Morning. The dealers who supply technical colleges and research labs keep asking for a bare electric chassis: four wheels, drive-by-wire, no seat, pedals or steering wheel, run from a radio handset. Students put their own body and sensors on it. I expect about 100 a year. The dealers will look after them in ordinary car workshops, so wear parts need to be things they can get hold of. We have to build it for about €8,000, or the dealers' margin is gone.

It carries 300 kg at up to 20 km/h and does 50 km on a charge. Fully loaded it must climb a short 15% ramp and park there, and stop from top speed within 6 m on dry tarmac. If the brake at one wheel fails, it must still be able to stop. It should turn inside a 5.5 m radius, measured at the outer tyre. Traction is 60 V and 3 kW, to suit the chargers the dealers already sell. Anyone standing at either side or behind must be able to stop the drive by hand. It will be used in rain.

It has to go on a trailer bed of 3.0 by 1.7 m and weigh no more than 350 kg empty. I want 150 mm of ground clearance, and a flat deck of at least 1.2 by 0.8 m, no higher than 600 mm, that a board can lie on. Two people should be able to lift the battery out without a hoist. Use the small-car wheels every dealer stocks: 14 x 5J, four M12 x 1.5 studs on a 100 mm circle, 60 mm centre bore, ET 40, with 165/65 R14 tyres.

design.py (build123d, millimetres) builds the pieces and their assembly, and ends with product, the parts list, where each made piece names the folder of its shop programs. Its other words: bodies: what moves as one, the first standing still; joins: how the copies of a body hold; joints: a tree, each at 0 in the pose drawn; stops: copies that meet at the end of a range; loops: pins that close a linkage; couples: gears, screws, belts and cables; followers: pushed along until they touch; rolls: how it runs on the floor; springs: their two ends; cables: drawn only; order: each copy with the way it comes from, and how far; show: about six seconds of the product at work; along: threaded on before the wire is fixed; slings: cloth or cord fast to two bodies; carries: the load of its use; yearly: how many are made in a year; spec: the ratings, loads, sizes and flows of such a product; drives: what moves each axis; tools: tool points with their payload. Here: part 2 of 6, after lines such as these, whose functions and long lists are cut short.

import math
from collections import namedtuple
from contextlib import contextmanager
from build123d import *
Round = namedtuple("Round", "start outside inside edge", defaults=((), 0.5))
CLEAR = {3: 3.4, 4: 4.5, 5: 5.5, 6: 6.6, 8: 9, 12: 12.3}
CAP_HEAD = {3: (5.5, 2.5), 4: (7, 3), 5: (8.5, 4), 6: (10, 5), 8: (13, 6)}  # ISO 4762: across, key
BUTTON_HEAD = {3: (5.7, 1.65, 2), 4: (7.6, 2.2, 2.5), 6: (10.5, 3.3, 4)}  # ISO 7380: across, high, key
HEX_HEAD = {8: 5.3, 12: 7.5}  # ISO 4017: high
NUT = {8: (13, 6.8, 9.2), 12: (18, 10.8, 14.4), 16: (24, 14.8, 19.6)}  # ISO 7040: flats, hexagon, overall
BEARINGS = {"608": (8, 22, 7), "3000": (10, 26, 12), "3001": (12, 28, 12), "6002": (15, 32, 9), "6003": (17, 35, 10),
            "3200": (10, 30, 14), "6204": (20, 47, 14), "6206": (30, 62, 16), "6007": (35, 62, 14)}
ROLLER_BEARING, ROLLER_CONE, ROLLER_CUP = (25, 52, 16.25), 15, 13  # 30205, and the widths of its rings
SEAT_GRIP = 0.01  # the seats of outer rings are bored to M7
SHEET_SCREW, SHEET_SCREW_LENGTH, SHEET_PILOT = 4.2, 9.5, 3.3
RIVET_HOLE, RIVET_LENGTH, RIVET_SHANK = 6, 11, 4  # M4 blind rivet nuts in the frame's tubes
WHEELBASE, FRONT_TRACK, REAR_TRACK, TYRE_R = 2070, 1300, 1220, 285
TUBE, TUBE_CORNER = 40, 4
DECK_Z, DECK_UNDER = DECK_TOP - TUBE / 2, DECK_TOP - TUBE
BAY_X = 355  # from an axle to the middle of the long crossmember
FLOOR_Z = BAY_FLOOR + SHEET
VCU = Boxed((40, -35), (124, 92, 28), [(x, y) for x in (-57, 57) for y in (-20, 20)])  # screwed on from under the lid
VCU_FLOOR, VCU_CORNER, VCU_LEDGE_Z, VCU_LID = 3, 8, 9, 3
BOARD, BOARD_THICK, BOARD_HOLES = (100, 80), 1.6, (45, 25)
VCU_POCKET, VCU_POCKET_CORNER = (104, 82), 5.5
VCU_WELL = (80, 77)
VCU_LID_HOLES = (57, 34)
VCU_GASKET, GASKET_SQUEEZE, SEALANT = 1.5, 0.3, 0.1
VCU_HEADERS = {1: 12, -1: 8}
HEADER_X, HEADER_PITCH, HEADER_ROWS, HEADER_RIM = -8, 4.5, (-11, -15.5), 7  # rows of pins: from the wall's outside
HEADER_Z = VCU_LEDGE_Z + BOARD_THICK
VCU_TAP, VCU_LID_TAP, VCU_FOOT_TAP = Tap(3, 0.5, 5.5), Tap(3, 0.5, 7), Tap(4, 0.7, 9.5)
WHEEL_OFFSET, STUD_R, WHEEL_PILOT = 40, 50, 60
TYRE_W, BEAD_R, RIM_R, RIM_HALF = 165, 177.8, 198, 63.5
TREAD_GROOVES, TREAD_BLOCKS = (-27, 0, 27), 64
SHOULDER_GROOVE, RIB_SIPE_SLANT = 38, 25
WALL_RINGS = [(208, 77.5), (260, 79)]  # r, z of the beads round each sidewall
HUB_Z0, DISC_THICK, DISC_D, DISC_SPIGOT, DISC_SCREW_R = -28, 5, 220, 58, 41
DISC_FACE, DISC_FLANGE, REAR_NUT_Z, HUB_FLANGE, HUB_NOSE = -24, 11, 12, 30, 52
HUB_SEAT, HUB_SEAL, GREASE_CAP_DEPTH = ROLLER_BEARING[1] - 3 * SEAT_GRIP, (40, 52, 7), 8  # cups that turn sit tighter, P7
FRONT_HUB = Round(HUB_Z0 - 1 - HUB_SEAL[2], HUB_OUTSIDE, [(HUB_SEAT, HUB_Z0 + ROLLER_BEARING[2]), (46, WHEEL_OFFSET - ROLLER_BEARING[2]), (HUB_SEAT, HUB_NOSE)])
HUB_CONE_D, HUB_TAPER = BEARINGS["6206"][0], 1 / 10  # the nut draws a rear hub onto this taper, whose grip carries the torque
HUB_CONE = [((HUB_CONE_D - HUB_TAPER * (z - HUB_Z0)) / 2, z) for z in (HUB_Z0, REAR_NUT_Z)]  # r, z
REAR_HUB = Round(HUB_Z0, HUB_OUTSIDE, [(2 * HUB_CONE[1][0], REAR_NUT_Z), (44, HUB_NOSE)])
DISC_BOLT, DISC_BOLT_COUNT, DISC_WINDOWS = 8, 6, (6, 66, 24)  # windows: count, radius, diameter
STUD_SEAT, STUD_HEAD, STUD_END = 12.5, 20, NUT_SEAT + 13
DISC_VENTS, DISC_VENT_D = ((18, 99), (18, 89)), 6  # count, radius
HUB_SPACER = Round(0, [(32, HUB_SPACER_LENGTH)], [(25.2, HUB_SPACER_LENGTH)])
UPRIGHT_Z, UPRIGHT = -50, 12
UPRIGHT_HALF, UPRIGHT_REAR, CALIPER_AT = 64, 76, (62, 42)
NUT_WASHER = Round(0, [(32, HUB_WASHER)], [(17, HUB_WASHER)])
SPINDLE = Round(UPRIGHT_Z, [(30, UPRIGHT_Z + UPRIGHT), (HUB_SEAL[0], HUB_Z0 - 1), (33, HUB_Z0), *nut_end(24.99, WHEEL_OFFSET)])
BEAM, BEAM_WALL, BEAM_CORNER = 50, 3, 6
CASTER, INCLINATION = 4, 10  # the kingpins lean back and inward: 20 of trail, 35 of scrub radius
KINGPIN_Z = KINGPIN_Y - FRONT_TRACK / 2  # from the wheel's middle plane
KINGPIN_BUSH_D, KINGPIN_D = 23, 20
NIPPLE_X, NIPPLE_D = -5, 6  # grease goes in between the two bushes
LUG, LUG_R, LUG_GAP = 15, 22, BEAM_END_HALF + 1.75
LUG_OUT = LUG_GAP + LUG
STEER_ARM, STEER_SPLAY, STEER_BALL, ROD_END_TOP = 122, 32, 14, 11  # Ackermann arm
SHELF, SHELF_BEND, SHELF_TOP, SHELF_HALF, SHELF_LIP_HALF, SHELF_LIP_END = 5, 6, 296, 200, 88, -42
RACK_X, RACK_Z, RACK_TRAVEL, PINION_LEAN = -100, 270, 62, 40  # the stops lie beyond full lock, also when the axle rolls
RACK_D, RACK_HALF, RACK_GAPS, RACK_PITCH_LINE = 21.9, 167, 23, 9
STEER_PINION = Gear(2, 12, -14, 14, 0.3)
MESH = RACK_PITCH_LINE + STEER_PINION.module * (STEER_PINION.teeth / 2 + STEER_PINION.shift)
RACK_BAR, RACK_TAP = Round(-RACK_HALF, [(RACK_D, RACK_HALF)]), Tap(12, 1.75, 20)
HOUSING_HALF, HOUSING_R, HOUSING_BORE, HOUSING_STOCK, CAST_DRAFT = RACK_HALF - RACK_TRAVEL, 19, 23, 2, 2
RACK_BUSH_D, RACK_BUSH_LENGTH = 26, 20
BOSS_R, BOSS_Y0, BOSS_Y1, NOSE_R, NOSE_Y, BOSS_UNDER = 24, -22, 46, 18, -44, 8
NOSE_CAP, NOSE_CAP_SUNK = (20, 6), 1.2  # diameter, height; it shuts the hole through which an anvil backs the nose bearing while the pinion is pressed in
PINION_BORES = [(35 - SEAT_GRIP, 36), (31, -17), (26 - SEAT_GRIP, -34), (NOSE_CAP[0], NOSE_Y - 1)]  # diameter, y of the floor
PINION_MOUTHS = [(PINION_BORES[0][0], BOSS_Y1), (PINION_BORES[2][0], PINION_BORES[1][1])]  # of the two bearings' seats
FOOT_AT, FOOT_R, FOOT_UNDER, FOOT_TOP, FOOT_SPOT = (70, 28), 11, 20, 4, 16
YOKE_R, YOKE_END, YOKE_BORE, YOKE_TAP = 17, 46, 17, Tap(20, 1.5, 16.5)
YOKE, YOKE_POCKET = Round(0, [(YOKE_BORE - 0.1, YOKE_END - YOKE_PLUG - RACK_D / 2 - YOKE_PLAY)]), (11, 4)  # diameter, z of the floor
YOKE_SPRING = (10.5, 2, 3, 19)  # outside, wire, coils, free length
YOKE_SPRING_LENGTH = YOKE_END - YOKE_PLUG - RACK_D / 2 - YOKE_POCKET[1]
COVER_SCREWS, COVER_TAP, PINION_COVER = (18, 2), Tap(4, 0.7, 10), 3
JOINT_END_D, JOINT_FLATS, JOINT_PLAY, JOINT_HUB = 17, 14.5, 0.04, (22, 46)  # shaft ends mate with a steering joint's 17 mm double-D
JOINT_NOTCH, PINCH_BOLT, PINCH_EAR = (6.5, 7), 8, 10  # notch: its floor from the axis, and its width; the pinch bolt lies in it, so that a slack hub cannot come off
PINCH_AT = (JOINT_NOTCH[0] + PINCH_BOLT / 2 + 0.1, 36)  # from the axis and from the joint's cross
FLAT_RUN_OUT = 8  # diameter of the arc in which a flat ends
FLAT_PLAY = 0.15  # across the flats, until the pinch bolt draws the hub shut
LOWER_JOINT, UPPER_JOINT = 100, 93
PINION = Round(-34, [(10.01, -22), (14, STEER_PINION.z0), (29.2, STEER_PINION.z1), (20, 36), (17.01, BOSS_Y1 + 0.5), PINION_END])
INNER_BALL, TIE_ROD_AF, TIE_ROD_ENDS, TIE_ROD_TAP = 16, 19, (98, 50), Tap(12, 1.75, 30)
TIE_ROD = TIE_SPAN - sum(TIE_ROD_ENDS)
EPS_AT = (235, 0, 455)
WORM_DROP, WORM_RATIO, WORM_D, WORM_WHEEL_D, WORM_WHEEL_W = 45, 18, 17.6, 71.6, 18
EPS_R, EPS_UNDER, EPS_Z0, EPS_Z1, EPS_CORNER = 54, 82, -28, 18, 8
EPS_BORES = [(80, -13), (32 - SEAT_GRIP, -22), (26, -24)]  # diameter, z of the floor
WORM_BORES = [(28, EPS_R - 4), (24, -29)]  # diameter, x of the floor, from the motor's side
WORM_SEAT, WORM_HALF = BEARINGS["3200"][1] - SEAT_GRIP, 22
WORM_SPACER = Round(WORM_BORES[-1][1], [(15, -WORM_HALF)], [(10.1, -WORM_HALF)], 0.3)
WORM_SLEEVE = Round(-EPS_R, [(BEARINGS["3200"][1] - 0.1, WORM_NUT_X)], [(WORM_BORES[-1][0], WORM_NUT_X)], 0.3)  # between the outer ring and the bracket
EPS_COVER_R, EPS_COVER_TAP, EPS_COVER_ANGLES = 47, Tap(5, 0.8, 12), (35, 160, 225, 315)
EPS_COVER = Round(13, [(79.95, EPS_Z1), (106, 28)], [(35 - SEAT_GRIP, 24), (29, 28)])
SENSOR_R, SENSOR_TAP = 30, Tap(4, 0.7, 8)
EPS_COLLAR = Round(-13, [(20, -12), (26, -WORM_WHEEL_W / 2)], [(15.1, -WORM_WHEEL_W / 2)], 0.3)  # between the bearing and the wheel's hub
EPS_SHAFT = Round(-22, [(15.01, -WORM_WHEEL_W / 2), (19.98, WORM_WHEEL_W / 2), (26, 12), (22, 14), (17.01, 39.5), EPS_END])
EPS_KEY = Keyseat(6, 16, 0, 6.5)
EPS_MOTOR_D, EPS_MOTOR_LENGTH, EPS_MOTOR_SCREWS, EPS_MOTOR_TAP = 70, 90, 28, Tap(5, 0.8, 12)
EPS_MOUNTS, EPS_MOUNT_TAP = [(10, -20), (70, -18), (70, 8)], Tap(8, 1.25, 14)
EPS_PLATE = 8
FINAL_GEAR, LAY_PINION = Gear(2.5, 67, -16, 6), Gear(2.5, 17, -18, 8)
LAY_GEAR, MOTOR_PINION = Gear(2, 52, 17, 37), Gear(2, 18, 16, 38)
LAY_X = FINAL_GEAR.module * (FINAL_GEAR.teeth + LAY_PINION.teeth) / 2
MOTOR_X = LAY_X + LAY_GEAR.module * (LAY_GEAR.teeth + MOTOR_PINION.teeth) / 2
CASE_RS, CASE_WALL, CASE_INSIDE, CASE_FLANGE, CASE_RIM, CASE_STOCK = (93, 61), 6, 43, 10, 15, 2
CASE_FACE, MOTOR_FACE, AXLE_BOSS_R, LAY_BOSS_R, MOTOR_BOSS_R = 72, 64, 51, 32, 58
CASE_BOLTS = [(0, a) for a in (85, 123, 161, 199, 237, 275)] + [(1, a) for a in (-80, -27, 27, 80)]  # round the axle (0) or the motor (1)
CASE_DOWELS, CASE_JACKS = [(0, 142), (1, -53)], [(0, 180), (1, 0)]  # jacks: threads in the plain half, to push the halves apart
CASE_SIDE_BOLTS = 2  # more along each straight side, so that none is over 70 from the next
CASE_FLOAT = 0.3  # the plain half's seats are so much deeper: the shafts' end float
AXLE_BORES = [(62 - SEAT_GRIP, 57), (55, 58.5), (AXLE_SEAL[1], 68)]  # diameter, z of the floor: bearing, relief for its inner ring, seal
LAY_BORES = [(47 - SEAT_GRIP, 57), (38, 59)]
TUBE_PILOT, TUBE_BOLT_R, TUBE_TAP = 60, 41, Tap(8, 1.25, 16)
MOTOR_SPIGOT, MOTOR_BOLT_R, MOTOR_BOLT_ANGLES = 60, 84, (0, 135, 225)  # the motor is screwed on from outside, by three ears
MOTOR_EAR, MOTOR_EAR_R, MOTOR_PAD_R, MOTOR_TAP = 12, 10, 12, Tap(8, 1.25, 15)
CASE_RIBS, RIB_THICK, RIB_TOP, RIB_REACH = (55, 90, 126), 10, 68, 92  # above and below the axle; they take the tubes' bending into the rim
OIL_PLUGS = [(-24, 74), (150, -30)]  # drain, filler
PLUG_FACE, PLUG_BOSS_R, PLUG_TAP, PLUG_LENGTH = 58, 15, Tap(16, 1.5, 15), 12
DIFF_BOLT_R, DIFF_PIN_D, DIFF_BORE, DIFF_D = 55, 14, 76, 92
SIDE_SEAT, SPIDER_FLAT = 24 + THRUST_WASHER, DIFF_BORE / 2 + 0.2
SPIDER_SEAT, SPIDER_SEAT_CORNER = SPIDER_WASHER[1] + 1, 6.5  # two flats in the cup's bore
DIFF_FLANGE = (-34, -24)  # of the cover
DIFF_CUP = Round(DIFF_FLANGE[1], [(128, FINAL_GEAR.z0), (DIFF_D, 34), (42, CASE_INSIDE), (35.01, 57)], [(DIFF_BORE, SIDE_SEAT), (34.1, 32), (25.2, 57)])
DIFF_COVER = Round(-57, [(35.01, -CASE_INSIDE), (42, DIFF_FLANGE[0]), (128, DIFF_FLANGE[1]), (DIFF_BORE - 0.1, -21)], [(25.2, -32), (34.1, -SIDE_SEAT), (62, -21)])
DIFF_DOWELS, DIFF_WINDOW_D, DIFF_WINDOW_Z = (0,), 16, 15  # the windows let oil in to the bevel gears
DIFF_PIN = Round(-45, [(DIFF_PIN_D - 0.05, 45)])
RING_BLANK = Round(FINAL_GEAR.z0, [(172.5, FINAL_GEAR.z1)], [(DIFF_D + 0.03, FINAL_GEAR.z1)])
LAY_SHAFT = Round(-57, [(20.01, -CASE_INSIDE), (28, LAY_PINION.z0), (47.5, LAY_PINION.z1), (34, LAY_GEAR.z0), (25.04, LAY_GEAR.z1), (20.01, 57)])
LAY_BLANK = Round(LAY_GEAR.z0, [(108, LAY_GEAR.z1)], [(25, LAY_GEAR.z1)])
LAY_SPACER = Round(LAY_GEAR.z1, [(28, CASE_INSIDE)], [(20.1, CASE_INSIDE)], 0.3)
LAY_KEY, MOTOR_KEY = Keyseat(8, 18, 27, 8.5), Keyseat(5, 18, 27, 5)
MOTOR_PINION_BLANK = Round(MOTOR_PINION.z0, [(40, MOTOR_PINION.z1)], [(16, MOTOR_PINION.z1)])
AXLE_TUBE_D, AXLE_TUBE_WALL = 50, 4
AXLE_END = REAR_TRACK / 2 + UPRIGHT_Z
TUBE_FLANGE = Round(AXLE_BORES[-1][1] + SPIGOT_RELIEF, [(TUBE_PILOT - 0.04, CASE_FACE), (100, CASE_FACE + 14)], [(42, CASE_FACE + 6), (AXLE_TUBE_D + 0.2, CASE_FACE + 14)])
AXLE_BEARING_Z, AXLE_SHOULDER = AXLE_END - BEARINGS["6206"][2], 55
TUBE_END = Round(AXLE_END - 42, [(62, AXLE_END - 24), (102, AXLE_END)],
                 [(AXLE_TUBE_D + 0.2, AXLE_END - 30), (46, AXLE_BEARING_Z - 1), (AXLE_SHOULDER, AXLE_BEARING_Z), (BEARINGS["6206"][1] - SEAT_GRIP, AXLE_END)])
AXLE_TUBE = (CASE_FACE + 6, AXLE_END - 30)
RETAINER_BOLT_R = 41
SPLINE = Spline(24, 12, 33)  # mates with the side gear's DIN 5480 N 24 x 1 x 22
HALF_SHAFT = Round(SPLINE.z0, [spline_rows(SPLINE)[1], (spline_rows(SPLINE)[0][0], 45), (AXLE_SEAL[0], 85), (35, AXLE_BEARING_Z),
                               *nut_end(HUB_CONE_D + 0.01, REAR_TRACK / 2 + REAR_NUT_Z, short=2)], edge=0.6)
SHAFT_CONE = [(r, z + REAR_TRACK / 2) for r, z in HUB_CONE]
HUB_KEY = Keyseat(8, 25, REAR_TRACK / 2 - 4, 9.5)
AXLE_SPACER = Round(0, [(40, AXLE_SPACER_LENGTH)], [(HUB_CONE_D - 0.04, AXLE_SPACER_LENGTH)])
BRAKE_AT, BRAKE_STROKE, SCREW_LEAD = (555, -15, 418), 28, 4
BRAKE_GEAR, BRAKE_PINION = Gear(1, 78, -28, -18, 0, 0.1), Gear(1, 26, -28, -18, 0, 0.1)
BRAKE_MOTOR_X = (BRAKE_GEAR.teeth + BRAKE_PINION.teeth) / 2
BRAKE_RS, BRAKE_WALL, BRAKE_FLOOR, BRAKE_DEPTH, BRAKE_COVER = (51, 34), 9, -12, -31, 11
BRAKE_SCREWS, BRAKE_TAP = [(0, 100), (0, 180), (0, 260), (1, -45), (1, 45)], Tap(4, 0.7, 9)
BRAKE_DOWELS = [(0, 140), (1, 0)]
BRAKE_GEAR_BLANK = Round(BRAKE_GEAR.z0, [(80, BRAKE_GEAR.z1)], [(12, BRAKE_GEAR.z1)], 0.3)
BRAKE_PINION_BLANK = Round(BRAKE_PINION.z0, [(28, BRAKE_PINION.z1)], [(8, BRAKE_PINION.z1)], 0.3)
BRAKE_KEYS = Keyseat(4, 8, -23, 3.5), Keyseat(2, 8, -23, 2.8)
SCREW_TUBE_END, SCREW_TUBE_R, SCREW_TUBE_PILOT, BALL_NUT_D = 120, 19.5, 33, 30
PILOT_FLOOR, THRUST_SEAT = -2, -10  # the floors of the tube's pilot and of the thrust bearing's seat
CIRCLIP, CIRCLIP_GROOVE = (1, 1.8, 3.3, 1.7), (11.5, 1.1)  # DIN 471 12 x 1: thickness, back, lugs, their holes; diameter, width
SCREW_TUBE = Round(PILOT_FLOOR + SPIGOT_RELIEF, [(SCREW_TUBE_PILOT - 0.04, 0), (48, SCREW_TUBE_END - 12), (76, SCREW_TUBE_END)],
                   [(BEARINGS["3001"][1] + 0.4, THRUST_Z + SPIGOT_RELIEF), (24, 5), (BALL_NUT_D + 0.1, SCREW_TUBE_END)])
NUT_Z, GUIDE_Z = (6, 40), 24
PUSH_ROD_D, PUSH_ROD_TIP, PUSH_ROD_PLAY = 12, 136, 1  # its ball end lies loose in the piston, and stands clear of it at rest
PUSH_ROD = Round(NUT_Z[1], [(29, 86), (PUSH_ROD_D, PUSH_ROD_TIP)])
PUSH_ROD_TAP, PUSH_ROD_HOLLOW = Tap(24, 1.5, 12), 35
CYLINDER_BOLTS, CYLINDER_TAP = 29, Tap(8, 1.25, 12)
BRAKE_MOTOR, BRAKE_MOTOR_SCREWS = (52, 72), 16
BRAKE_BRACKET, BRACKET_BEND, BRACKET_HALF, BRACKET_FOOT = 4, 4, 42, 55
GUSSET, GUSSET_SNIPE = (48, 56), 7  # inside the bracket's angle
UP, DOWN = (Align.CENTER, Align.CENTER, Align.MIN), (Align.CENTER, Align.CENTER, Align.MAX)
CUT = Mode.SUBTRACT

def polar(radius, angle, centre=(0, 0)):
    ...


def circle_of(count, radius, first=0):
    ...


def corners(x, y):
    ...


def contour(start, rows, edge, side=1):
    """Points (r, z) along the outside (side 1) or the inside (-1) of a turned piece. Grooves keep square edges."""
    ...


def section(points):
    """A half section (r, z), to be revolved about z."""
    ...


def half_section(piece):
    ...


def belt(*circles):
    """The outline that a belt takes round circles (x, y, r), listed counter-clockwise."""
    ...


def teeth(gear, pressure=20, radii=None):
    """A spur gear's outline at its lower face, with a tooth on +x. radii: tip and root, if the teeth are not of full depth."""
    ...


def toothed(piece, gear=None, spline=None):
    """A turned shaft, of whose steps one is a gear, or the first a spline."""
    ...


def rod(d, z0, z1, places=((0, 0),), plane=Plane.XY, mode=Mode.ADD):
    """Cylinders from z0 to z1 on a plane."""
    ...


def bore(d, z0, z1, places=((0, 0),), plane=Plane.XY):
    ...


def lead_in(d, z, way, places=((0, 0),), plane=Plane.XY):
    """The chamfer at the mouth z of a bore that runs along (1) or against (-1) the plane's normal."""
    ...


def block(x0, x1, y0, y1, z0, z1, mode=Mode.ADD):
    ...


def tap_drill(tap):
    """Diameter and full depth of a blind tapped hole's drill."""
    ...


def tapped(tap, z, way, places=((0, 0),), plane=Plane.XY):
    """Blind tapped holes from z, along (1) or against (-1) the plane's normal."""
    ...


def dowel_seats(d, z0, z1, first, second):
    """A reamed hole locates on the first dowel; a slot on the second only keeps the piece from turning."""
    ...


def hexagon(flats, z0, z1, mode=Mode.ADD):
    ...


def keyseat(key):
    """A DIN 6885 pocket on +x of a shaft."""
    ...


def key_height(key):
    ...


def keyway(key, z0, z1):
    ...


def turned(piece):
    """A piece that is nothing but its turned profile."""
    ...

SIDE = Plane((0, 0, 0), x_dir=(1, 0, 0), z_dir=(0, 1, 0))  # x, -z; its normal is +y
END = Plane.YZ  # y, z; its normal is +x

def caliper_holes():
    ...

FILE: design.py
def wheel_plate(front, middle, tapped_holes):
    """Plate behind a hub, with two M8 holes for the caliper."""
    with BuildPart() as part:
        with BuildSketch():
            with Locations(((UPRIGHT_REAR - front) / 2, 0)):
                RectangleRounded(UPRIGHT_REAR + front, 2 * UPRIGHT_HALF, 12)
            Circle(middle / 2, mode=CUT)
        extrude(amount=UPRIGHT)
        bore(8, 0, UPRIGHT, tapped_holes)
    return part.part


def make_upright():
    return wheel_plate(32, SPINDLE.outside[0][0] + 0.3, caliper_holes())


def lug_reach(height):
    """From the kingpin to the upright, at a height along the kingpin."""
    return (UPRIGHT_Z - KINGPIN_Z + height * math.sin(math.radians(INCLINATION))) / math.cos(math.radians(INCLINATION))


def knuckle_lug(under, s=1, arm=False):
    """About the kingpin, with its underside at the height under. Outboard, toward s on y, its edge is bevelled to lie on the upright."""
    with BuildPart() as part:
        with BuildSketch():
            Circle(LUG_R)
            Rectangle(2 * LUG_R, lug_reach(under + LUG), align=(Align.CENTER, Align.MIN if s > 0 else Align.MAX))
            if arm:
                add(belt((0, 0, LUG_R - 2), (-STEER_ARM, s * STEER_SPLAY, 15)))
                with Locations((-STEER_ARM, s * STEER_SPLAY)):
                    Circle(CLEAR[12] / 2, mode=CUT)
            Circle(KINGPIN_D / 2, mode=CUT)
        extrude(amount=LUG)
        with BuildSketch(Plane.YZ):
            Polygon(*[(s * lug_reach(under + z), z) for z in (-1, LUG + 1)], (s * lug_reach(under + LUG + 1), -1), align=None)
        extrude(amount=LUG_R, both=True, mode=CUT)
    return part.part


def make_upper_lug():
    return knuckle_lug(LUG_GAP)


def make_steering_arm():
    return knuckle_lug(-LUG_OUT, -1, arm=True)


def make_right_steering_arm():
    left = make_steering_arm()
    with BuildPart() as part:
        mirror(left, Plane.XZ)
    return part.part


def make_spindle():
    return turned(SPINDLE)


STUDS, DISC_SCREWS = circle_of(4, STUD_R), circle_of(DISC_BOLT_COUNT, DISC_SCREW_R, 15)


def hub(piece, key=None):
    with BuildPart() as part:
        revolve(half_section(piece), Axis.Z)
        bore(STUD_SEAT, HUB_FLANGE, WHEEL_OFFSET, STUDS)
        bore(DISC_BOLT, DISC_FACE, DISC_FACE + DISC_FLANGE, DISC_SCREWS)
        if key:
            revolve(section([(0, HUB_Z0), *HUB_CONE, (0, REAR_NUT_Z)]), Axis.Z, mode=CUT)
            lead_in(HUB_CONE_D, HUB_Z0, 1)
            keyway(key, HUB_Z0, REAR_NUT_Z)
    return part.part


def make_front_hub():
    return hub(FRONT_HUB)


def make_rear_hub():
    return hub(REAR_HUB, HUB_KEY)


def make_hub_spacer():
    return turned(HUB_SPACER)


def make_hub_washer():
    return turned(NUT_WASHER)


def make_brake_disc():
    with BuildPart() as part:
        with BuildSketch():
            Circle(DISC_D / 2)
            Circle(DISC_SPIGOT / 2 + 0.1, mode=CUT)
            with Locations(*DISC_SCREWS):
                Circle(CLEAR[DISC_BOLT] / 2, mode=CUT)
            for k, (count, radius) in enumerate(DISC_VENTS):
                with PolarLocations(radius, count, k * 180 / count):
                    Circle(DISC_VENT_D / 2, mode=CUT)
            with PolarLocations(DISC_WINDOWS[1], DISC_WINDOWS[0], 45):
                Circle(DISC_WINDOWS[2] / 2, mode=CUT)
        extrude(amount=DISC_THICK)
    return part.part


# ======================================================================== Steering rack
RACK_FEET = corners(*FOOT_AT)
SHELF_KNEE = (SHELF_TOP - RACK_Z + FOOT_UNDER * math.sin(math.radians(PINION_LEAN))) / math.cos(math.radians(PINION_LEAN))  # along the lip
SHELF_REACH = -BEAM / 2 - RACK_X - FOOT_UNDER * math.cos(math.radians(PINION_LEAN)) - SHELF_KNEE * math.sin(math.radians(PINION_LEAN))
SHELF_ANGLE = 90 - PINION_LEAN
SHELF_SETBACK = (SHELF_BEND + SHELF) * math.tan(math.radians(SHELF_ANGLE / 2))
SHELF_HOLE = 2 * YOKE_R + 6


def make_rack_shelf():
    """Its lip lies under z = 0 and carries the rack; the long flange is folded down and welded to the beam."""
    start = SHELF_KNEE - SHELF_SETBACK
    hinge = Axis((0, start, -SHELF - SHELF_BEND), (-1, 0, 0))
    with BuildPart() as part:
        block(-SHELF_LIP_HALF, SHELF_LIP_HALF, SHELF_LIP_END, start, -SHELF, 0)
        edge = part.faces().sort_by(Axis.Y)[-1]
        revolve(edge, hinge, SHELF_ANGLE)
        with BuildSketch(Plane(edge.rotate(hinge, SHELF_ANGLE).center(), x_dir=(1, 0, 0), z_dir=(0, *polar(1, -SHELF_ANGLE)))):
            Rectangle(2 * SHELF_HALF, SHELF)
        extrude(amount=SHELF_REACH - SHELF_SETBACK)
        bore(CLEAR[8], -SHELF, 0, RACK_FEET)
        bore(SHELF_HOLE, -SHELF, 0)
    return part.part


def d_section(radius, y):
    """Round over the pinion, with drafted sides that are widest at the parting."""
    lean = math.tan(math.radians(CAST_DRAFT))
    touch = polar(radius, CAST_DRAFT, (0, MESH))
    wide = touch[0] + touch[1] * lean
    with BuildSketch(Plane.XZ.offset(-y)) as sketch:
        with BuildLine():
            ThreePointArc(touch, (0, MESH + radius), (-touch[0], touch[1]))
            Polyline((-touch[0], touch[1]), (-wide, 0), (-wide + BOSS_UNDER * lean, -BOSS_UNDER), (wide - BOSS_UNDER * lean, -BOSS_UNDER), (wide, 0), touch)
        make_face()
    return sketch.sketch


def rack_casting():
    """The rack housing as cast, with stock on its ends, feet and bosses; it parts at z = 0."""
    lean, end = math.tan(math.radians(CAST_DRAFT)), HOUSING_HALF + HOUSING_STOCK
    bosses = []
    for radius, y0, y1 in ((BOSS_R, BOSS_Y0, BOSS_Y1 + HOUSING_STOCK + 1), (NOSE_R, NOSE_Y, 0)):
        with BuildPart() as boss:
            extrude(d_section(radius, y0), y1 - y0, dir=(0, 1, 0))
            for y, way in ((y0, 1), (y1, -1)):
                for half in (1, -1):
                    split(bisect_by=Plane((0, y, 0), z_dir=(0, way, -half * lean)), keep=Keep.TOP)
        bosses.append(boss.part)
    with BuildPart() as part:
        with BuildSketch():
            Polygon((-end - 1, 0), (end + 1, 0), (end, HOUSING_R), (-end, HOUSING_R), align=None)
        revolve(axis=Axis.X)
        add(bosses)
        for height in (FOOT_TOP + 1, -FOOT_UNDER - HOUSING_STOCK):
            with BuildSketch():
                with Locations((FOOT_AT[0], 0), (-FOOT_AT[0], 0)):
                    SlotCenterToCenter(2 * FOOT_AT[1], 2 * FOOT_R, rotation=90)
            extrude(amount=height, taper=CAST_DRAFT)
        with Locations((0, 0, -4)):
            Cone(YOKE_R - 1.5, YOKE_R, YOKE_END + HOUSING_STOCK - 4, align=DOWN)
    return part.part


PINION_PLANE = Plane((0, 0, MESH), x_dir=(1, 0, 0), z_dir=(0, 1, 0))
PINION_COVER_HOLES = [(x, MESH - COVER_SCREWS[1]) for x in (-COVER_SCREWS[0], COVER_SCREWS[0])]


def make_rack_housing():
    casting = rack_casting()
    with BuildPart() as part:
        add(casting)
        block(-HOUSING_HALF, HOUSING_HALF, -60, BOSS_Y1, -YOKE_END, 60, Mode.INTERSECT)
        for way in (1, -1):
            block(way * 40, way * HOUSING_HALF, -60, 60, -60, -FOOT_UNDER, CUT)
            bore(RACK_BUSH_D, way * (HOUSING_HALF - RACK_BUSH_LENGTH), way * HOUSING_HALF, plane=END)
            lead_in(RACK_BUSH_D, way * HOUSING_HALF, -way, plane=END)
        bore(HOUSING_BORE, -HOUSING_HALF, HOUSING_HALF, plane=END)
        for d, floor in PINION_BORES:
            bore(d, floor, BOSS_Y1, plane=PINION_PLANE)
        for d, mouth in PINION_MOUTHS:
            lead_in(d, mouth, -1, plane=PINION_PLANE)
        tapped(COVER_TAP, BOSS_Y1, -1, PINION_COVER_HOLES, PINION_PLANE)
        bore(YOKE_BORE, -YOKE_END, 0)
        tapped(YOKE_TAP, -YOKE_END, 1)
        bore(CLEAR[8], -FOOT_UNDER, FOOT_TOP, RACK_FEET)
        bore(FOOT_SPOT, FOOT_TOP, HOUSING_R, RACK_FEET)
    return part.part


def make_pinion_cover():
    with BuildPart() as part:
        with BuildSketch():
            add(belt((0, 0, BOSS_R), (*PINION_COVER_HOLES[1], 6), (*PINION_COVER_HOLES[0], 6)))
            Circle(14, mode=CUT)
            with Locations(*PINION_COVER_HOLES):
                Circle(CLEAR[4] / 2, mode=CUT)
        extrude(amount=PINION_COVER)
    return part.part


def make_rack():
    pitch, slope, root = math.pi * STEER_PINION.module, math.tan(math.radians(20)), RACK_PITCH_LINE - 1.25 * STEER_PINION.module
    low, high = pitch / 4 - (RACK_PITCH_LINE - root) * slope, pitch / 4 + (12 - RACK_PITCH_LINE) * slope
    with BuildPart() as part:
        revolve(half_section(RACK_BAR), Axis.Z)
        with BuildSketch(Plane.XZ):
            with GridLocations(0, pitch, 1, RACK_GAPS):
                Polygon((root, -low), (12, -high), (12, high), (root, low), align=None)
        extrude(amount=RACK_D, both=True, mode=CUT)
        for way in (1, -1):
            tapped(RACK_TAP, way * RACK_HALF, -way)
    return part.part


def make_rack_yoke():
    with BuildPart() as part:
        revolve(half_section(YOKE), Axis.Z)
        bore(*YOKE_POCKET, YOKE.outside[0][1])
    return part.part


def make_yoke_spring():
    return turned(Round(0, [(YOKE_SPRING[0], YOKE_SPRING_LENGTH)], [(YOKE_SPRING[0] - 2 * YOKE_SPRING[1], YOKE_SPRING_LENGTH)], 0))


def joint_end(cross):
    """Two flats, and on +x the notch for the pinch bolt of the steering joint whose cross lies at that z."""
    (floor, width), z = JOINT_NOTCH, cross - PINCH_AT[1]
    block(floor, JOINT_END_D, -JOINT_END_D, JOINT_END_D, z - width / 2, z + width / 2, CUT)
    with BuildSketch(END) as sketch:
        with Locations(*[(way * (JOINT_FLATS - FLAT_PLAY + FLAT_RUN_OUT) / 2, cross - sum(JOINT_HUB) / 2) for way in (1, -1)]):
            SlotCenterToCenter(JOINT_HUB[1] - JOINT_HUB[0] + 2, FLAT_RUN_OUT, rotation=90)
    extrude(sketch.sketch, JOINT_END_D, both=True, mode=CUT)


def make_steering_pinion():
    with BuildPart() as part:
        toothed(PINION, STEER_PINION)
        joint_end(LOWER_JOINT)
    return part.part


def make_tie_rod():
    with BuildPart() as part:
        hexagon(TIE_ROD_AF, 0, TIE_ROD)
        tapped(TIE_ROD_TAP, 0, 1)
        tapped(TIE_ROD_TAP, TIE_ROD, -1)
    return part.part


# ======================================================================== Steering drive
EPS_COVER_SCREWS = [polar(EPS_COVER_R, a) for a in EPS_COVER_ANGLES]
SENSOR_SCREWS = circle_of(2, SENSOR_R)
EPS_MOTOR_HOLES = [(WORM_DROP + way * EPS_MOTOR_SCREWS, 0) for way in (1, -1)]


def eps_outline():
    with BuildSketch() as sketch:
        Circle(EPS_R)
        Rectangle(2 * EPS_R, EPS_UNDER, align=(Align.CENTER, Align.MIN))
        fillet(sketch.vertices().group_by(Axis.Y)[-1], EPS_CORNER)
    return sketch.sketch


def make_worm_housing():
    with BuildPart() as part:
        extrude(eps_outline().moved(Pos(0, 0, EPS_Z0)), EPS_Z1 - EPS_Z0)
        for d, floor in EPS_BORES:
            bore(d, floor, EPS_Z1)
        for d, floor in WORM_BORES:
            bore(d, floor, EPS_R, [(WORM_DROP, 0)], END)
        bore(WORM_SEAT, -EPS_R, WORM_BORES[-1][1], [(WORM_DROP, 0)], END)
        for (d, _), mouth in zip(EPS_BORES, (EPS_Z1, EPS_BORES[0][1])):
            lead_in(d, mouth, -1)
        for d, way in ((WORM_SEAT, 1), (WORM_BORES[0][0], -1)):
            lead_in(d, -way * EPS_R, way, [(WORM_DROP, 0)], END)
        tapped(EPS_COVER_TAP, EPS_Z1, -1, EPS_COVER_SCREWS)
        tapped(EPS_MOTOR_TAP, EPS_R, -1, EPS_MOTOR_HOLES, END)
        tapped(EPS_MOUNT_TAP, -EPS_R, 1, EPS_MOUNTS, END)
    return part.part


def make_worm_cover():
    with BuildPart() as part:
        revolve(half_section(EPS_COVER), Axis.Z)
        bore(CLEAR[5], EPS_Z1, EPS_COVER.outside[-1][1], EPS_COVER_SCREWS)
        tapped(SENSOR_TAP, EPS_COVER.outside[-1][1], -1, SENSOR_SCREWS)
    return part.part


def make_steering_shaft():
    with BuildPart() as part:
        revolve(half_section(EPS_SHAFT), Axis.Z)
        keyseat(EPS_KEY)
        joint_end(UPPER_JOINT)
    return part.part


def make_worm_spacer():
    return turned(WORM_SPACER)


def make_worm_sleeve():
    return turned(WORM_SLEEVE)


def make_wheel_collar():
    return turned(EPS_COLLAR)


def make_steering_bracket():
    """Reaches forward from the long crossmember; x forward from the worm wheel, y up from it."""
    face, under = EPS_AT[0] - BAY_X + TUBE / 2, DECK_UNDER - EPS_AT[2]
    with BuildPart() as part:
        with BuildSketch() as sketch:
            Polygon((EPS_Z1 + 2, -EPS_UNDER), (EPS_Z1 + 2, 0), (face, under + 32), (face, under), (face - 34, under), (face - 34, -10), (EPS_Z0 - 10, -EPS_UNDER), align=None)
            fillet(sketch.vertices().filter_by(lambda v: v.Y < 1), 8)
            with Locations(*[(z, -y) for y, z in EPS_MOUNTS]):
                Circle(CLEAR[8] / 2, mode=CUT)
        extrude(amount=EPS_PLATE)
    return part.part


# ======================================================================== Transaxle
def case_outline(grow):
    return belt((0, 0, CASE_RS[0] + grow), (MOTOR_X, 0, CASE_RS[1] + grow))


def round_the_rim(spots, radii, distance, out):
    return [polar(radii[k] + out, angle, (k * distance, 0)) for k, angle in spots]


CASE_BOLT_HOLES = round_the_rim(CASE_BOLTS, CASE_RS, MOTOR_X, CASE_WALL + CASE_RIM / 2)
CASE_BOLT_HOLES += [(x0 + (x1 - x0) * k / (CASE_SIDE_BOLTS + 1), way * (y0 + (y1 - y0) * k / (CASE_SIDE_BOLTS + 1)))
                    for (x0, y0), (x1, y1) in [(CASE_BOLT_HOLES[0], CASE_BOLT_HOLES[-1])] for way in (1, -1) for k in range(1, CASE_SIDE_BOLTS + 1)]
CASE_JACK_HOLES = round_the_rim(CASE_JACKS, CASE_RS, MOTOR_X, CASE_WALL + CASE_RIM / 2)
CASE_DOWEL_HOLES = round_the_rim(CASE_DOWELS, CASE_RS, MOTOR_X, CASE_WALL + CASE_RIM / 2)
TUBE_BOLTS = circle_of(4, TUBE_BOLT_R, 45)
MOTOR_EARS = [polar(MOTOR_BOLT_R, angle) for angle in MOTOR_BOLT_ANGLES]
MOTOR_BOLTS = [(MOTOR_X + x, y) for x, y in MOTOR_EARS]
CASE_DOWEL, CASE_SPOT = (6, 16), 15


def case_dowels(motor_side):
    return [(x, y if motor_side else -y) for x, y in CASE_DOWEL_HOLES]


def case_bosses(motor_side):
    """x, y, radius and height of each boss on a half's outside."""
    motor = [(MOTOR_X, 0, MOTOR_BOSS_R, MOTOR_FACE), *[(x, y, MOTOR_PAD_R, MOTOR_FACE) for x, y in MOTOR_BOLTS]]
    extra = motor if motor_side else [(x, y, PLUG_BOSS_R, PLUG_FACE) for x, y in OIL_PLUGS]
    return [(0, 0, AXLE_BOSS_R, CASE_FACE), (LAY_X, 0, LAY_BOSS_R, MOTOR_FACE), *extra]


def case_seats(motor_side):
    """The stepped bores for the differential and for the lay shaft."""
    return [[(d, floor + (0 if motor_side else CASE_FLOAT)), *rest] for (d, floor), *rest in (AXLE_BORES, LAY_BORES)]


def case_room():
    """The inside of a half, from the joint face as cast."""
    outline = case_outline(0).moved(Pos(0, 0, -CASE_STOCK))
    with BuildPart() as part:
        extrude(outline, CASE_INSIDE + CASE_STOCK, taper=CAST_DRAFT)
        fillet(part.edges().group_by(Axis.Z)[-1], 3)
    return part.part


def case_rib():
    """Along x, falling from the axle's boss to the wall."""
    foot = CASE_INSIDE + CASE_WALL
    with BuildPart() as part:
        with BuildSketch(Plane.XY.offset(foot - 1)):
            Rectangle(RIB_REACH + 1, RIB_THICK + 1, align=(Align.MIN, Align.CENTER))
        extrude(amount=RIB_TOP - foot + 1, taper=CAST_DRAFT)
        split(bisect_by=Plane((RIB_REACH, 0, foot), z_dir=(RIB_TOP - foot, 0, RIB_REACH - AXLE_BOSS_R)), keep=Keep.BOTTOM)
    return part.part


def case_casting(motor_side):
    """A half of the gear case as cast, with stock on its joint face and bosses."""
    base, top, room, rib = Pos(0, 0, -CASE_STOCK), CASE_INSIDE + CASE_WALL, case_room(), case_rib()
    rim, wall = (case_outline(grow).moved(base) for grow in (CASE_WALL + CASE_RIM + 1, CASE_WALL))
    with BuildPart() as part:
        extrude(wall, top + CASE_STOCK, taper=CAST_DRAFT)
        fillet(part.edges().group_by(Axis.Z)[-1], 4)
        extrude(rim, CASE_FLANGE + 1 + CASE_STOCK, taper=CAST_DRAFT)
        for x, y, radius, height in case_bosses(motor_side):
            with Locations((x, y, CASE_INSIDE)):
                Cone(radius + 1, radius, height + CASE_STOCK - CASE_INSIDE, align=UP)
        if motor_side:  # a column carries the pad that lies beyond the wall
            with BuildSketch(Plane.XY.offset(-CASE_STOCK)):
                with Locations((MOTOR_BOLTS[0][0] - MOTOR_PAD_R, 0)):
                    SlotCenterToCenter(2 * MOTOR_PAD_R, 2 * MOTOR_PAD_R + 6)
            extrude(amount=CASE_INSIDE + CASE_STOCK + 1, taper=CAST_DRAFT)
        add([rib.rotate(Axis.Z, way * angle) for angle in CASE_RIBS for way in (1, -1)])
        add(room, mode=CUT)
    return part.part


def case_half(motor_side):
    casting = case_casting(motor_side)
    with BuildPart() as part:
        add(casting)
        split(bisect_by=Plane.XY, keep=Keep.TOP)
        for x, y, radius, height in case_bosses(motor_side):
            bore(2 * radius + 3, height, height + 2 * CASE_STOCK, [(x, y)])
        for x, rows in zip((0, LAY_X), case_seats(motor_side)):
            for d, floor in rows:
                bore(d, CASE_INSIDE, floor, [(x, 0)])
            lead_in(rows[0][0], CASE_INSIDE, 1, [(x, 0)])
        bore(TUBE_PILOT, AXLE_BORES[-1][1], CASE_FACE)
        for d, mouth in ((TUBE_PILOT, CASE_FACE), AXLE_BORES[-1]):
            lead_in(d, mouth, -1)
        tapped(TUBE_TAP, CASE_FACE, -1, TUBE_BOLTS)
        if motor_side:
            bore(CASE_DOWEL[0], 0, CASE_FLANGE + 1, case_dowels(motor_side))
            bore(8, 0, CASE_FLANGE + 1, CASE_BOLT_HOLES)
            bore(MOTOR_SPIGOT, CASE_INSIDE, MOTOR_FACE, [(MOTOR_X, 0)])
            lead_in(MOTOR_SPIGOT, MOTOR_FACE, -1, [(MOTOR_X, 0)])
            tapped(MOTOR_TAP, MOTOR_FACE, -1, MOTOR_BOLTS)
        else:
            dowel_seats(CASE_DOWEL[0], 0, CASE_FLANGE + 1, *case_dowels(motor_side))
            bore(CLEAR[8], 0, CASE_FLANGE, CASE_BOLT_HOLES)
            bore(CASE_SPOT, CASE_FLANGE, CASE_FLANGE + 2, CASE_BOLT_HOLES)
            bore(8, 0, CASE_FLANGE + 1, CASE_JACK_HOLES)
            bore(PLUG_TAP.d, CASE_INSIDE, PLUG_FACE, OIL_PLUGS)
    return part.part


def make_motor_case_half():
    return case_half(motor_side=True)


def make_plain_case_half():
    return case_half(motor_side=False)


def spur(blank, gear, key=None, holes=None):
    outline = teeth(gear)
    with BuildPart() as part:
        extrude(outline, gear.z1 - gear.z0, dir=(0, 0, 1))
        revolve(section([(0, gear.z0), *contour(blank.start, blank.inside, blank.edge, -1), (0, gear.z1)]), Axis.Z, mode=CUT)
        if key:
            keyway(key, gear.z0, gear.z1)
        for d, places in holes or ():
            bore(d, gear.z0, gear.z1, places)
    return part.part


DIFF_BOLTS = circle_of(6, DIFF_BOLT_R, 30)
DIFF_DOWEL_HOLES = [polar(DIFF_BOLT_R, a) for a in DIFF_DOWELS]
LAY_WINDOWS = (18, circle_of(6, 33, 30))


def make_final_gear():
    return spur(RING_BLANK, FINAL_GEAR, holes=[(CLEAR[8], DIFF_BOLTS)])

def make_lay_gear():
    return spur(LAY_BLANK, LAY_GEAR, LAY_KEY, [LAY_WINDOWS])


def make_motor_pinion():
    return spur(MOTOR_PINION_BLANK, MOTOR_PINION, MOTOR_KEY)


def make_lay_shaft():
    with BuildPart() as part:
        toothed(LAY_SHAFT, LAY_PINION)
        keyseat(LAY_KEY)
    return part.part


def make_lay_spacer():
    return turned(LAY_SPACER)


def spider_seats(grow=0):
    """The outline, in the cup's mouth, whose two ends are the flats for the spider gears' washers."""
    with BuildSketch(Plane.XY.offset(DIFF_CUP.start)) as sketch:
        RectangleRounded(2 * (SPIDER_FLAT + grow), SPIDER_SEAT + 2 * (SPIDER_SEAT_CORNER + grow), SPIDER_SEAT_CORNER + grow)
    return sketch.sketch


def make_differential_cup():
    with BuildPart() as part:
        revolve(half_section(DIFF_CUP), Axis.Z)
        extrude(spider_seats(), SPIDER_SEAT / 2 - DIFF_CUP.start, mode=CUT)
        bore(CLEAR[8], DIFF_CUP.start, FINAL_GEAR.z0, DIFF_BOLTS)
        bore(CASE_DOWEL[0], DIFF_CUP.start, FINAL_GEAR.z0, DIFF_DOWEL_HOLES)
        bore(DIFF_PIN_D, -DIFF_D, DIFF_D, plane=END)
        bore(DIFF_WINDOW_D, -DIFF_D, DIFF_D, [(0, -DIFF_WINDOW_Z)], SIDE)
    return part.part


def make_differential_cover():
    with BuildPart() as part:
        revolve(half_section(DIFF_COVER), Axis.Z)
        bore(8, *DIFF_FLANGE, DIFF_BOLTS)
        bore(CASE_DOWEL[0], *DIFF_FLANGE, DIFF_DOWEL_HOLES)
    return part.part


def make_cross_pin():
    return turned(DIFF_PIN)


def make_axle_tube():
    return turned(Round(AXLE_TUBE[0], [(AXLE_TUBE_D, AXLE_TUBE[1])], [(AXLE_TUBE_D - 2 * AXLE_TUBE_WALL, AXLE_TUBE[1])], 0))


def make_tube_flange():
    with BuildPart() as part:
        revolve(half_section(TUBE_FLANGE), Axis.Z)
        bore(CLEAR[8], CASE_FACE, TUBE_FLANGE.outside[-1][1], TUBE_BOLTS)
    return part.part


RETAINER_BOLTS = circle_of(4, RETAINER_BOLT_R, 45)


def make_tube_end():
    with BuildPart() as part:
        revolve(half_section(TUBE_END), Axis.Z)
        bore(CLEAR[8], TUBE_END.outside[0][1], AXLE_END, RETAINER_BOLTS)
    return part.part


def make_bearing_retainer():
    return wheel_plate(TUBE_END.outside[-1][0] / 2, AXLE_SHOULDER, caliper_holes() + RETAINER_BOLTS)


def make_half_shaft():
    with BuildPart() as part:
        toothed(HALF_SHAFT, spline=SPLINE)
        revolve(section([*SHAFT_CONE, *[(HUB_CONE_D, z) for _, z in SHAFT_CONE[::-1]]]), Axis.Z, mode=CUT)
        keyseat(HUB_KEY)
    return part.part


def make_axle_spacer():
    return turned(AXLE_SPACER)


# ======================================================================== Brake actuator
def brake_outline(grow=0):
    return belt((0, 0, BRAKE_RS[0] + grow), (BRAKE_MOTOR_X, 0, BRAKE_RS[1] + grow))


BRAKE_COVER_HOLES = round_the_rim(BRAKE_SCREWS, BRAKE_RS, BRAKE_MOTOR_X, -BRAKE_WALL / 2)
BRAKE_DOWEL_HOLES = round_the_rim(BRAKE_DOWELS, BRAKE_RS, BRAKE_MOTOR_X, -BRAKE_WALL / 2)
BRAKE_DOWEL, BRAKE_DOWEL_DEPTH = (4, 12), 8
BRAKE_COVER_BORES = [(22 - SEAT_GRIP, -7), (16, -8)]  # diameter, z of the floor
SCREW_TUBE_HOLES = circle_of(4, SCREW_TUBE_R + 1, 45)
BRAKE_MOTOR_HOLES = [(BRAKE_MOTOR_X, way * BRAKE_MOTOR_SCREWS) for way in (1, -1)]
CYLINDER_HOLES = [(0, way * CYLINDER_BOLTS) for way in (1, -1)]
BRAKE_BORES = [(SCREW_TUBE_PILOT, PILOT_FLOOR), (28 - SEAT_GRIP, THRUST_SEAT), (24, BRAKE_FLOOR)]  # diameter, z of the floor
BRAKE_MOTOR_SPIGOT = 22
BRAKE_MOUTHS = [(SCREW_TUBE_PILOT, 0, 0), (BRAKE_BORES[1][0], 0, PILOT_FLOOR), (BRAKE_MOTOR_SPIGOT, BRAKE_MOTOR_X, 0)]  # of the seats: diameter, x, z
GUIDE_HEAD = CAP_HEAD[5][0]


def make_brake_gear_housing():
    with BuildPart() as part:
        extrude(brake_outline(), BRAKE_DEPTH)
        extrude(brake_outline(-BRAKE_WALL).moved(Pos(0, 0, BRAKE_FLOOR)), BRAKE_DEPTH, mode=CUT)
        for d, floor in BRAKE_BORES:
            bore(d, floor, 0)
        bore(BRAKE_MOTOR_SPIGOT, BRAKE_FLOOR, 0, [(BRAKE_MOTOR_X, 0)])
        for d, x, mouth in BRAKE_MOUTHS:
            lead_in(d, mouth, -1, [(x, 0)])
        bore(CLEAR[4], BRAKE_FLOOR, 0, SCREW_TUBE_HOLES + BRAKE_MOTOR_HOLES)
        tapped(BRAKE_TAP, BRAKE_DEPTH, 1, BRAKE_COVER_HOLES)
        bore(BRAKE_DOWEL[0], BRAKE_DEPTH, BRAKE_DEPTH + BRAKE_DOWEL_DEPTH, BRAKE_DOWEL_HOLES)
    return part.part


def make_brake_gear_cover():
    with BuildPart() as part:
        extrude(brake_outline(), -BRAKE_COVER)
        for d, floor in BRAKE_COVER_BORES:
            bore(d, floor, 0)
        lead_in(BRAKE_COVER_BORES[0][0], 0, -1)
        bore(CLEAR[4], -BRAKE_COVER, 0, BRAKE_COVER_HOLES)
        dowel_seats(BRAKE_DOWEL[0], -BRAKE_COVER, 0, *BRAKE_DOWEL_HOLES)
    return part.part


def make_brake_gear():
    return spur(BRAKE_GEAR_BLANK, BRAKE_GEAR, BRAKE_KEYS[0])


def make_brake_pinion():
    return spur(BRAKE_PINION_BLANK, BRAKE_PINION, BRAKE_KEYS[1])


def make_screw_tube():
    with BuildPart() as part:
        revolve(half_section(SCREW_TUBE), Axis.Z)
        tapped(BRAKE_TAP, 0, 1, SCREW_TUBE_HOLES)
        bore(CYLINDER_TAP.d, SCREW_TUBE_END - CYLINDER_TAP.depth, SCREW_TUBE_END, CYLINDER_HOLES)
        with BuildSketch(Plane((0, 0, GUIDE_Z + BRAKE_STROKE / 2), x_dir=(0, 0, 1), z_dir=(-1, 0, 0))):
            SlotCenterToCenter(BRAKE_STROKE, GUIDE_HEAD + 0.1)  # keeps the nut from turning
        extrude(amount=BALL_NUT_D, mode=CUT)
    return part.part


def make_push_rod():
    with BuildPart() as part:
        revolve(half_section(PUSH_ROD), Axis.Z)
        bore(2 * PUSH_ROD_D, PUSH_ROD_TIP - PUSH_ROD_D / 2, PUSH_ROD_TIP)
        with Locations((0, 0, PUSH_ROD_TIP - PUSH_ROD_D / 2)):
            Sphere(PUSH_ROD_D / 2, arc_size1=0, align=UP)
        tapped(PUSH_ROD_TAP, PUSH_ROD.start, 1)
        bore(tap_drill(PUSH_ROD_TAP)[0], PUSH_ROD.start, PUSH_ROD.start + PUSH_ROD_HOLLOW)
    return part.part


BRACKET_HEIGHT = BRAKE_AT[2] - FLOOR_Z
BRACKET_TOP, BRACKET_HOLE = 26, BALL_NUT_D + 1


def make_brake_bracket():
    """An angle: the cylinder's axis is its z, and its foot stands on the tray at -y."""
    with BuildPart() as part:
        with BuildSketch(Plane.YZ) as sketch:
            Polygon((BRACKET_TOP, 0), (BRACKET_TOP, BRAKE_BRACKET), (BRAKE_BRACKET - BRACKET_HEIGHT, BRAKE_BRACKET), (BRAKE_BRACKET - BRACKET_HEIGHT, BRACKET_FOOT),
                    (-BRACKET_HEIGHT, BRACKET_FOOT), (-BRACKET_HEIGHT, 0), align=None)
            fillet(sketch.vertices().sort_by_distance((BRAKE_BRACKET - BRACKET_HEIGHT, BRAKE_BRACKET, 0))[0], BRACKET_BEND)
            fillet(sketch.vertices().sort_by_distance((-BRACKET_HEIGHT, 0, 0))[0], BRACKET_BEND + BRAKE_BRACKET)
        extrude(amount=BRACKET_HALF, both=True)
        bore(BRACKET_HOLE, 0, BRAKE_BRACKET)
        bore(CLEAR[8], 0, BRAKE_BRACKET, [(y, x) for x, y in CYLINDER_HOLES])
    return part.part


def make_brake_gusset():
    """From the inner corner of the bracket: x along its foot, y up."""
    (foot, high), snipe = GUSSET, GUSSET_SNIPE
    with BuildPart() as part:
        with BuildSketch():
            Polygon((snipe, 0), (foot, 0), (foot, snipe), (snipe, high), (0, high), (0, snipe), align=None)
        extrude(amount=BRAKE_BRACKET)
    return part.part


# ======================================================================== Vehicle controller
def header_width(ways):
    return (ways / 2 - 1) * HEADER_PITCH + 2 * HEADER_RIM


def make_controller_case():
    length, width, height = VCU.size
    with BuildPart() as part:
        with BuildSketch():
            RectangleRounded(length, width, VCU_CORNER)
        extrude(amount=height)
        for size, floor in ((VCU_POCKET, VCU_LEDGE_Z), (VCU_WELL, VCU_FLOOR)):
            with BuildSketch(Plane.XY.offset(floor)):
                RectangleRounded(*size, VCU_POCKET_CORNER)
            extrude(amount=height, mode=CUT)
        for side, ways in VCU_HEADERS.items():
            half = header_width(ways) / 2 + SEALANT
            block(HEADER_X - half, HEADER_X + half, 0, side * width, HEADER_Z - SEALANT, height, CUT)
        tapped(VCU_LID_TAP, height, -1, corners(*VCU_LID_HOLES))
        tapped(VCU_TAP, VCU_LEDGE_Z, -1, corners(*BOARD_HOLES))
        tapped(VCU_FOOT_TAP, 0, 1, VCU.feet)
    return part.part


def make_controller_lid():
    with BuildPart() as part:
        with BuildSketch():
            RectangleRounded(*VCU.size[:2], VCU_CORNER)
            with Locations(*corners(*VCU_LID_HOLES)):
                Circle(CLEAR[3] / 2, mode=CUT)
        extrude(amount=VCU_LID)
    return part.part


def make_controller_gasket():
    with BuildPart() as part:
        with BuildSketch():
            RectangleRounded(*VCU.size[:2], VCU_CORNER)
            RectangleRounded(*VCU_POCKET, VCU_POCKET_CORNER, mode=CUT)
            with Locations(*corners(*VCU_LID_HOLES)):
                Circle(CLEAR[3] / 2, mode=CUT)
        extrude(amount=VCU_GASKET)
    return part.part


BOARD_CORNER, BOARD_HOLE, PIN_HOLE = 6, 3.2, 1.7


def header_pins(side):
    """From -x on, the outer pin of each pair first."""
    pairs = VCU_HEADERS[side] // 2
    return [(HEADER_X + HEADER_PITCH * (k - (pairs - 1) / 2), side * (VCU.size[1] / 2 + row)) for k in range(pairs) for row in HEADER_ROWS]


def make_controller_board():
    with BuildPart() as part:
        with BuildSketch():
            RectangleRounded(*BOARD, BOARD_CORNER)
            with Locations(*corners(*BOARD_HOLES)):
                Circle(BOARD_HOLE / 2, mode=CUT)
            with Locations(*[pin for side in VCU_HEADERS for pin in header_pins(side)]):
                Circle(PIN_HOLE / 2, mode=CUT)
        extrude(amount=BOARD_THICK)
    return part.part


# ======================================================================== Bought: fasteners, bearings and seals
def make_cap_screw(d, length):
    head, key = CAP_HEAD[d]
    with BuildPart() as part:
        revolve(half_section(Round(-length, [(d, 0), (head, d)], edge=d / 14)), Axis.Z)
        hexagon(key, 0.45 * d, d, CUT)
    return part.part


def make_button_screw(d, length):
    head, high, key = BUTTON_HEAD[d]
    with BuildPart() as part:
        revolve(section([(0, -length), (d / 2, -length), (d / 2, 0), (head / 2, 0), (head / 2, 0.15 * high), (0.4 * head, 0.6 * high), (0.23 * head, high), (0, high)]), Axis.Z)
        hexagon(key, 0.4 * high, high, CUT)
    return part.part


def make_hex_bolt(d, length):
    with BuildPart() as part:
        rod(d, -length, 0)
        hexagon(NUT[d][0], 0, HEX_HEAD[d])
    return part.part


def make_sheet_screw():
    r = SHEET_SCREW / 2
    with BuildPart() as part:
        revolve(section([(0, -SHEET_SCREW_LENGTH), (0.4, -SHEET_SCREW_LENGTH), (r, -6.1), (r, 0), (4, 0), (4, 2), (2.6, 3.5), (0, 3.5)]), Axis.Z)
    return part.part


def make_rivet_nut():
    """Flush with the tube; the fold that setting throws up behind the wall is not drawn"""
    return turned(Round(-RIVET_LENGTH, [(RIVET_HOLE + 0.04, 0)], [(4, -RIVET_SHANK), (4.8, 0)], 0))


def make_lock_nut(d):
    flats, high, overall = NUT[d]
    with BuildPart() as part:
        hexagon(flats, 0, high)
        with Locations((0, 0, high)):
            Cone(0.47 * flats, 0.4 * flats, overall - high, align=UP)
        bore(d, 0, overall)
    return part.part


def make_jam_nut():
    with BuildPart() as part:
        hexagon(NUT[12][0], 0, 6)
        bore(12, 0, 6)
    return part.part


def ring(inside, outside, z0, z1, edge=0):
    return turned(Round(z0, [(outside, z1)], [(inside, z1)], edge))


def make_dowel(d, length):
    return turned(Round(0, [(d, length)], edge=d / 10))


def make_key(key):
    """DIN 6885 A, as it lies in its shaft."""
    with BuildPart() as part:
        with BuildSketch(Plane((key.floor, 0, 0), x_dir=(0, 0, 1), z_dir=(1, 0, 0))):
            SlotOverall(key.length, key.width)
        extrude(amount=key_height(key))
    return part.part


def make_circlip():
    """DIN 471, as it sits in its groove; it is open toward +x."""
    (thick, back, lug, hole), r = CIRCLIP, CIRCLIP_GROOVE[0] / 2
    with BuildPart() as part:
        with BuildSketch():
            with Locations((-back / 4, 0)):
                Circle(r + 3 * back / 4)
            RectangleRounded(r + lug, 2 * lug + thick, thick, align=(Align.MIN, Align.CENTER))
            Rectangle(r + lug, thick, align=(Align.MIN, Align.CENTER), mode=CUT)
            Circle(r, mode=CUT)
            with Locations(*[(r + lug / 2, way * (lug + thick) / 2) for way in (1, -1)]):
                Circle(hole / 2, mode=CUT)
        extrude(amount=thick)
    return part.part


def make_bearing_ring(size, outer):
    d, big, width = BEARINGS[size]
    between = d + 0.32 * (big - d)
    return ring(between + 0.6, big, 0, width, 0.3) if outer else ring(d, between, 0, width, 0.3)


def make_roller_ring(cup):
    """Cup, or cone with its rollers, of a taper roller bearing; the cone's back is on z = 0. The races are drawn straight"""
    d, big, width = ROLLER_BEARING
    return ring(big - 9, big, width - ROLLER_CUP, width, 0.5) if cup else ring(d, big - 9.6, 0, ROLLER_CONE, 0.5)


def make_shaft_seal(d, big, width):
    """DIN 3760 A; its open side is on z = 0."""
    r, rim = d / 2, big / 2
    with BuildPart() as part:
        revolve(section([(rim + 0.1, 0), (rim + 0.1, width), (r + 1, width), (r - 0.3, 2), (r + 0.5, 0.5), (r + 2, 0.5), (r + 2.5, width - 2), (rim - 1.5, width - 2), (rim - 1.5, 0)]), Axis.Z)
    return part.part


def make_grease_cap():
    """Drawn steel cap."""
    r = HUB_SEAT / 2 + 0.04
    with BuildPart() as part:
        revolve(section([(r - 1, -GREASE_CAP_DEPTH), (r - 0.5, -GREASE_CAP_DEPTH), (r, 1 - GREASE_CAP_DEPTH), (r, 0), (r + 1.5, 0), (r + 1.5, 1.5), (r, 1.5), (r, 12), (r - 6, 18), (0, 18),
                         (0, 17), (r - 6.4, 17), (r - 1, 11.6)]), Axis.Z)
    return part.part


def make_nose_cap():
    """Drawn steel cup; its closed face is z = 0."""
    d, high = NOSE_CAP
    return turned(Round(0, [(d + 0.08, high)], [(0, 1), (d - 2.4, high)]))


def make_screw_plug(d, length, collar):
    """DIN 908, with its collar on z = 0."""
    with BuildPart() as part:
        revolve(half_section(Round(-length, [(d, 0), (d + 5, collar)])), Axis.Z)
        hexagon(d / 2, collar - 7.5, collar, CUT)
    return part.part


def make_breather_plug():
    with BuildPart() as part:
        revolve(half_section(Round(-PLUG_LENGTH, [(PLUG_TAP.d, 0), (PLUG_TAP.d + 5, 3), (12, 12), (16, 18)])), Axis.Z)
        hexagon(17, 3, 9)
    return part.part


def make_grease_nipple():
    """DIN 71412 A."""
    with BuildPart() as part:
        revolve(section([(0, -5.5), (NIPPLE_D / 2, -5.5), (NIPPLE_D / 2, 3), (2.2, 4.5), (2.2, 6), (3.25, 7.5), (2, 10.5), (0, 10.5)]), Axis.Z)
        hexagon(7, 0, 3)
    return part.part


# ======================================================================== Bought: wheel and brakes
def make_tyre():
    half = TYRE_W / 2
    with BuildPart() as part:
        with BuildSketch(Plane.XZ):
            with BuildLine():
                for way in (1, -1):
                    Polyline((BEAD_R, way * 50), (BEAD_R, way * RIM_HALF), (190, way * RIM_HALF), (RIM_R + 1, way * 70), (RIM_R + 1, way * 75))
                    ThreePointArc((RIM_R + 1, way * 75), (236, way * half), (264, way * 78))
                    ThreePointArc((264, way * 78), (278, way * 67), (TYRE_R - 2, way * 52))
                    Line((TYRE_R - 2, way * 52), (TYRE_R, way * TREAD_GROOVES[-1]))
                    Polyline((BEAD_R, way * 50), (195, way * 56), (215, way * 71), (240, way * 75), (262, way * 68), (TYRE_R - 13, way * 48))
                Line((TYRE_R, TREAD_GROOVES[0]), (TYRE_R, TREAD_GROOVES[-1]))
                Line((TYRE_R - 13, 48), (TYRE_R - 13, -48))
            make_face()
            with Locations(*[(TYRE_R, z) for z in TREAD_GROOVES]):
                Rectangle(14, 7, mode=CUT)
            with Locations((TYRE_R, SHOULDER_GROOVE), (TYRE_R, -SHOULDER_GROOVE)):
                Rectangle(7, 2, mode=CUT)
            with Locations(*[(r, way * z) for r, z in WALL_RINGS for way in (1, -1)]):
                Rectangle(2.5, 3.5)
        revolve(axis=Axis.Z)
        with BuildSketch(Plane.XZ):
            Polygon((TYRE_R + 2, SHOULDER_GROOVE), (TYRE_R + 2, 90), (264, 90), (272, 66), (TYRE_R - 5, SHOULDER_GROOVE), align=None)
        slot = extrude(amount=1.8, both=True, mode=Mode.PRIVATE)
        with BuildSketch(END.offset(TYRE_R - 3)):
            Rectangle(1.2, 2 * TREAD_GROOVES[-1] / math.cos(math.radians(RIB_SIPE_SLANT)), rotation=RIB_SIPE_SLANT)
        sipe = extrude(amount=5, mode=Mode.PRIVATE)
        add([cut.rotate(Axis.Z, (k + 0.5) * 360 / TREAD_BLOCKS) for cut in (slot, slot.rotate(Axis.X, 180), sipe) for k in range(TREAD_BLOCKS)], mode=CUT, clean=False)
    return part.part
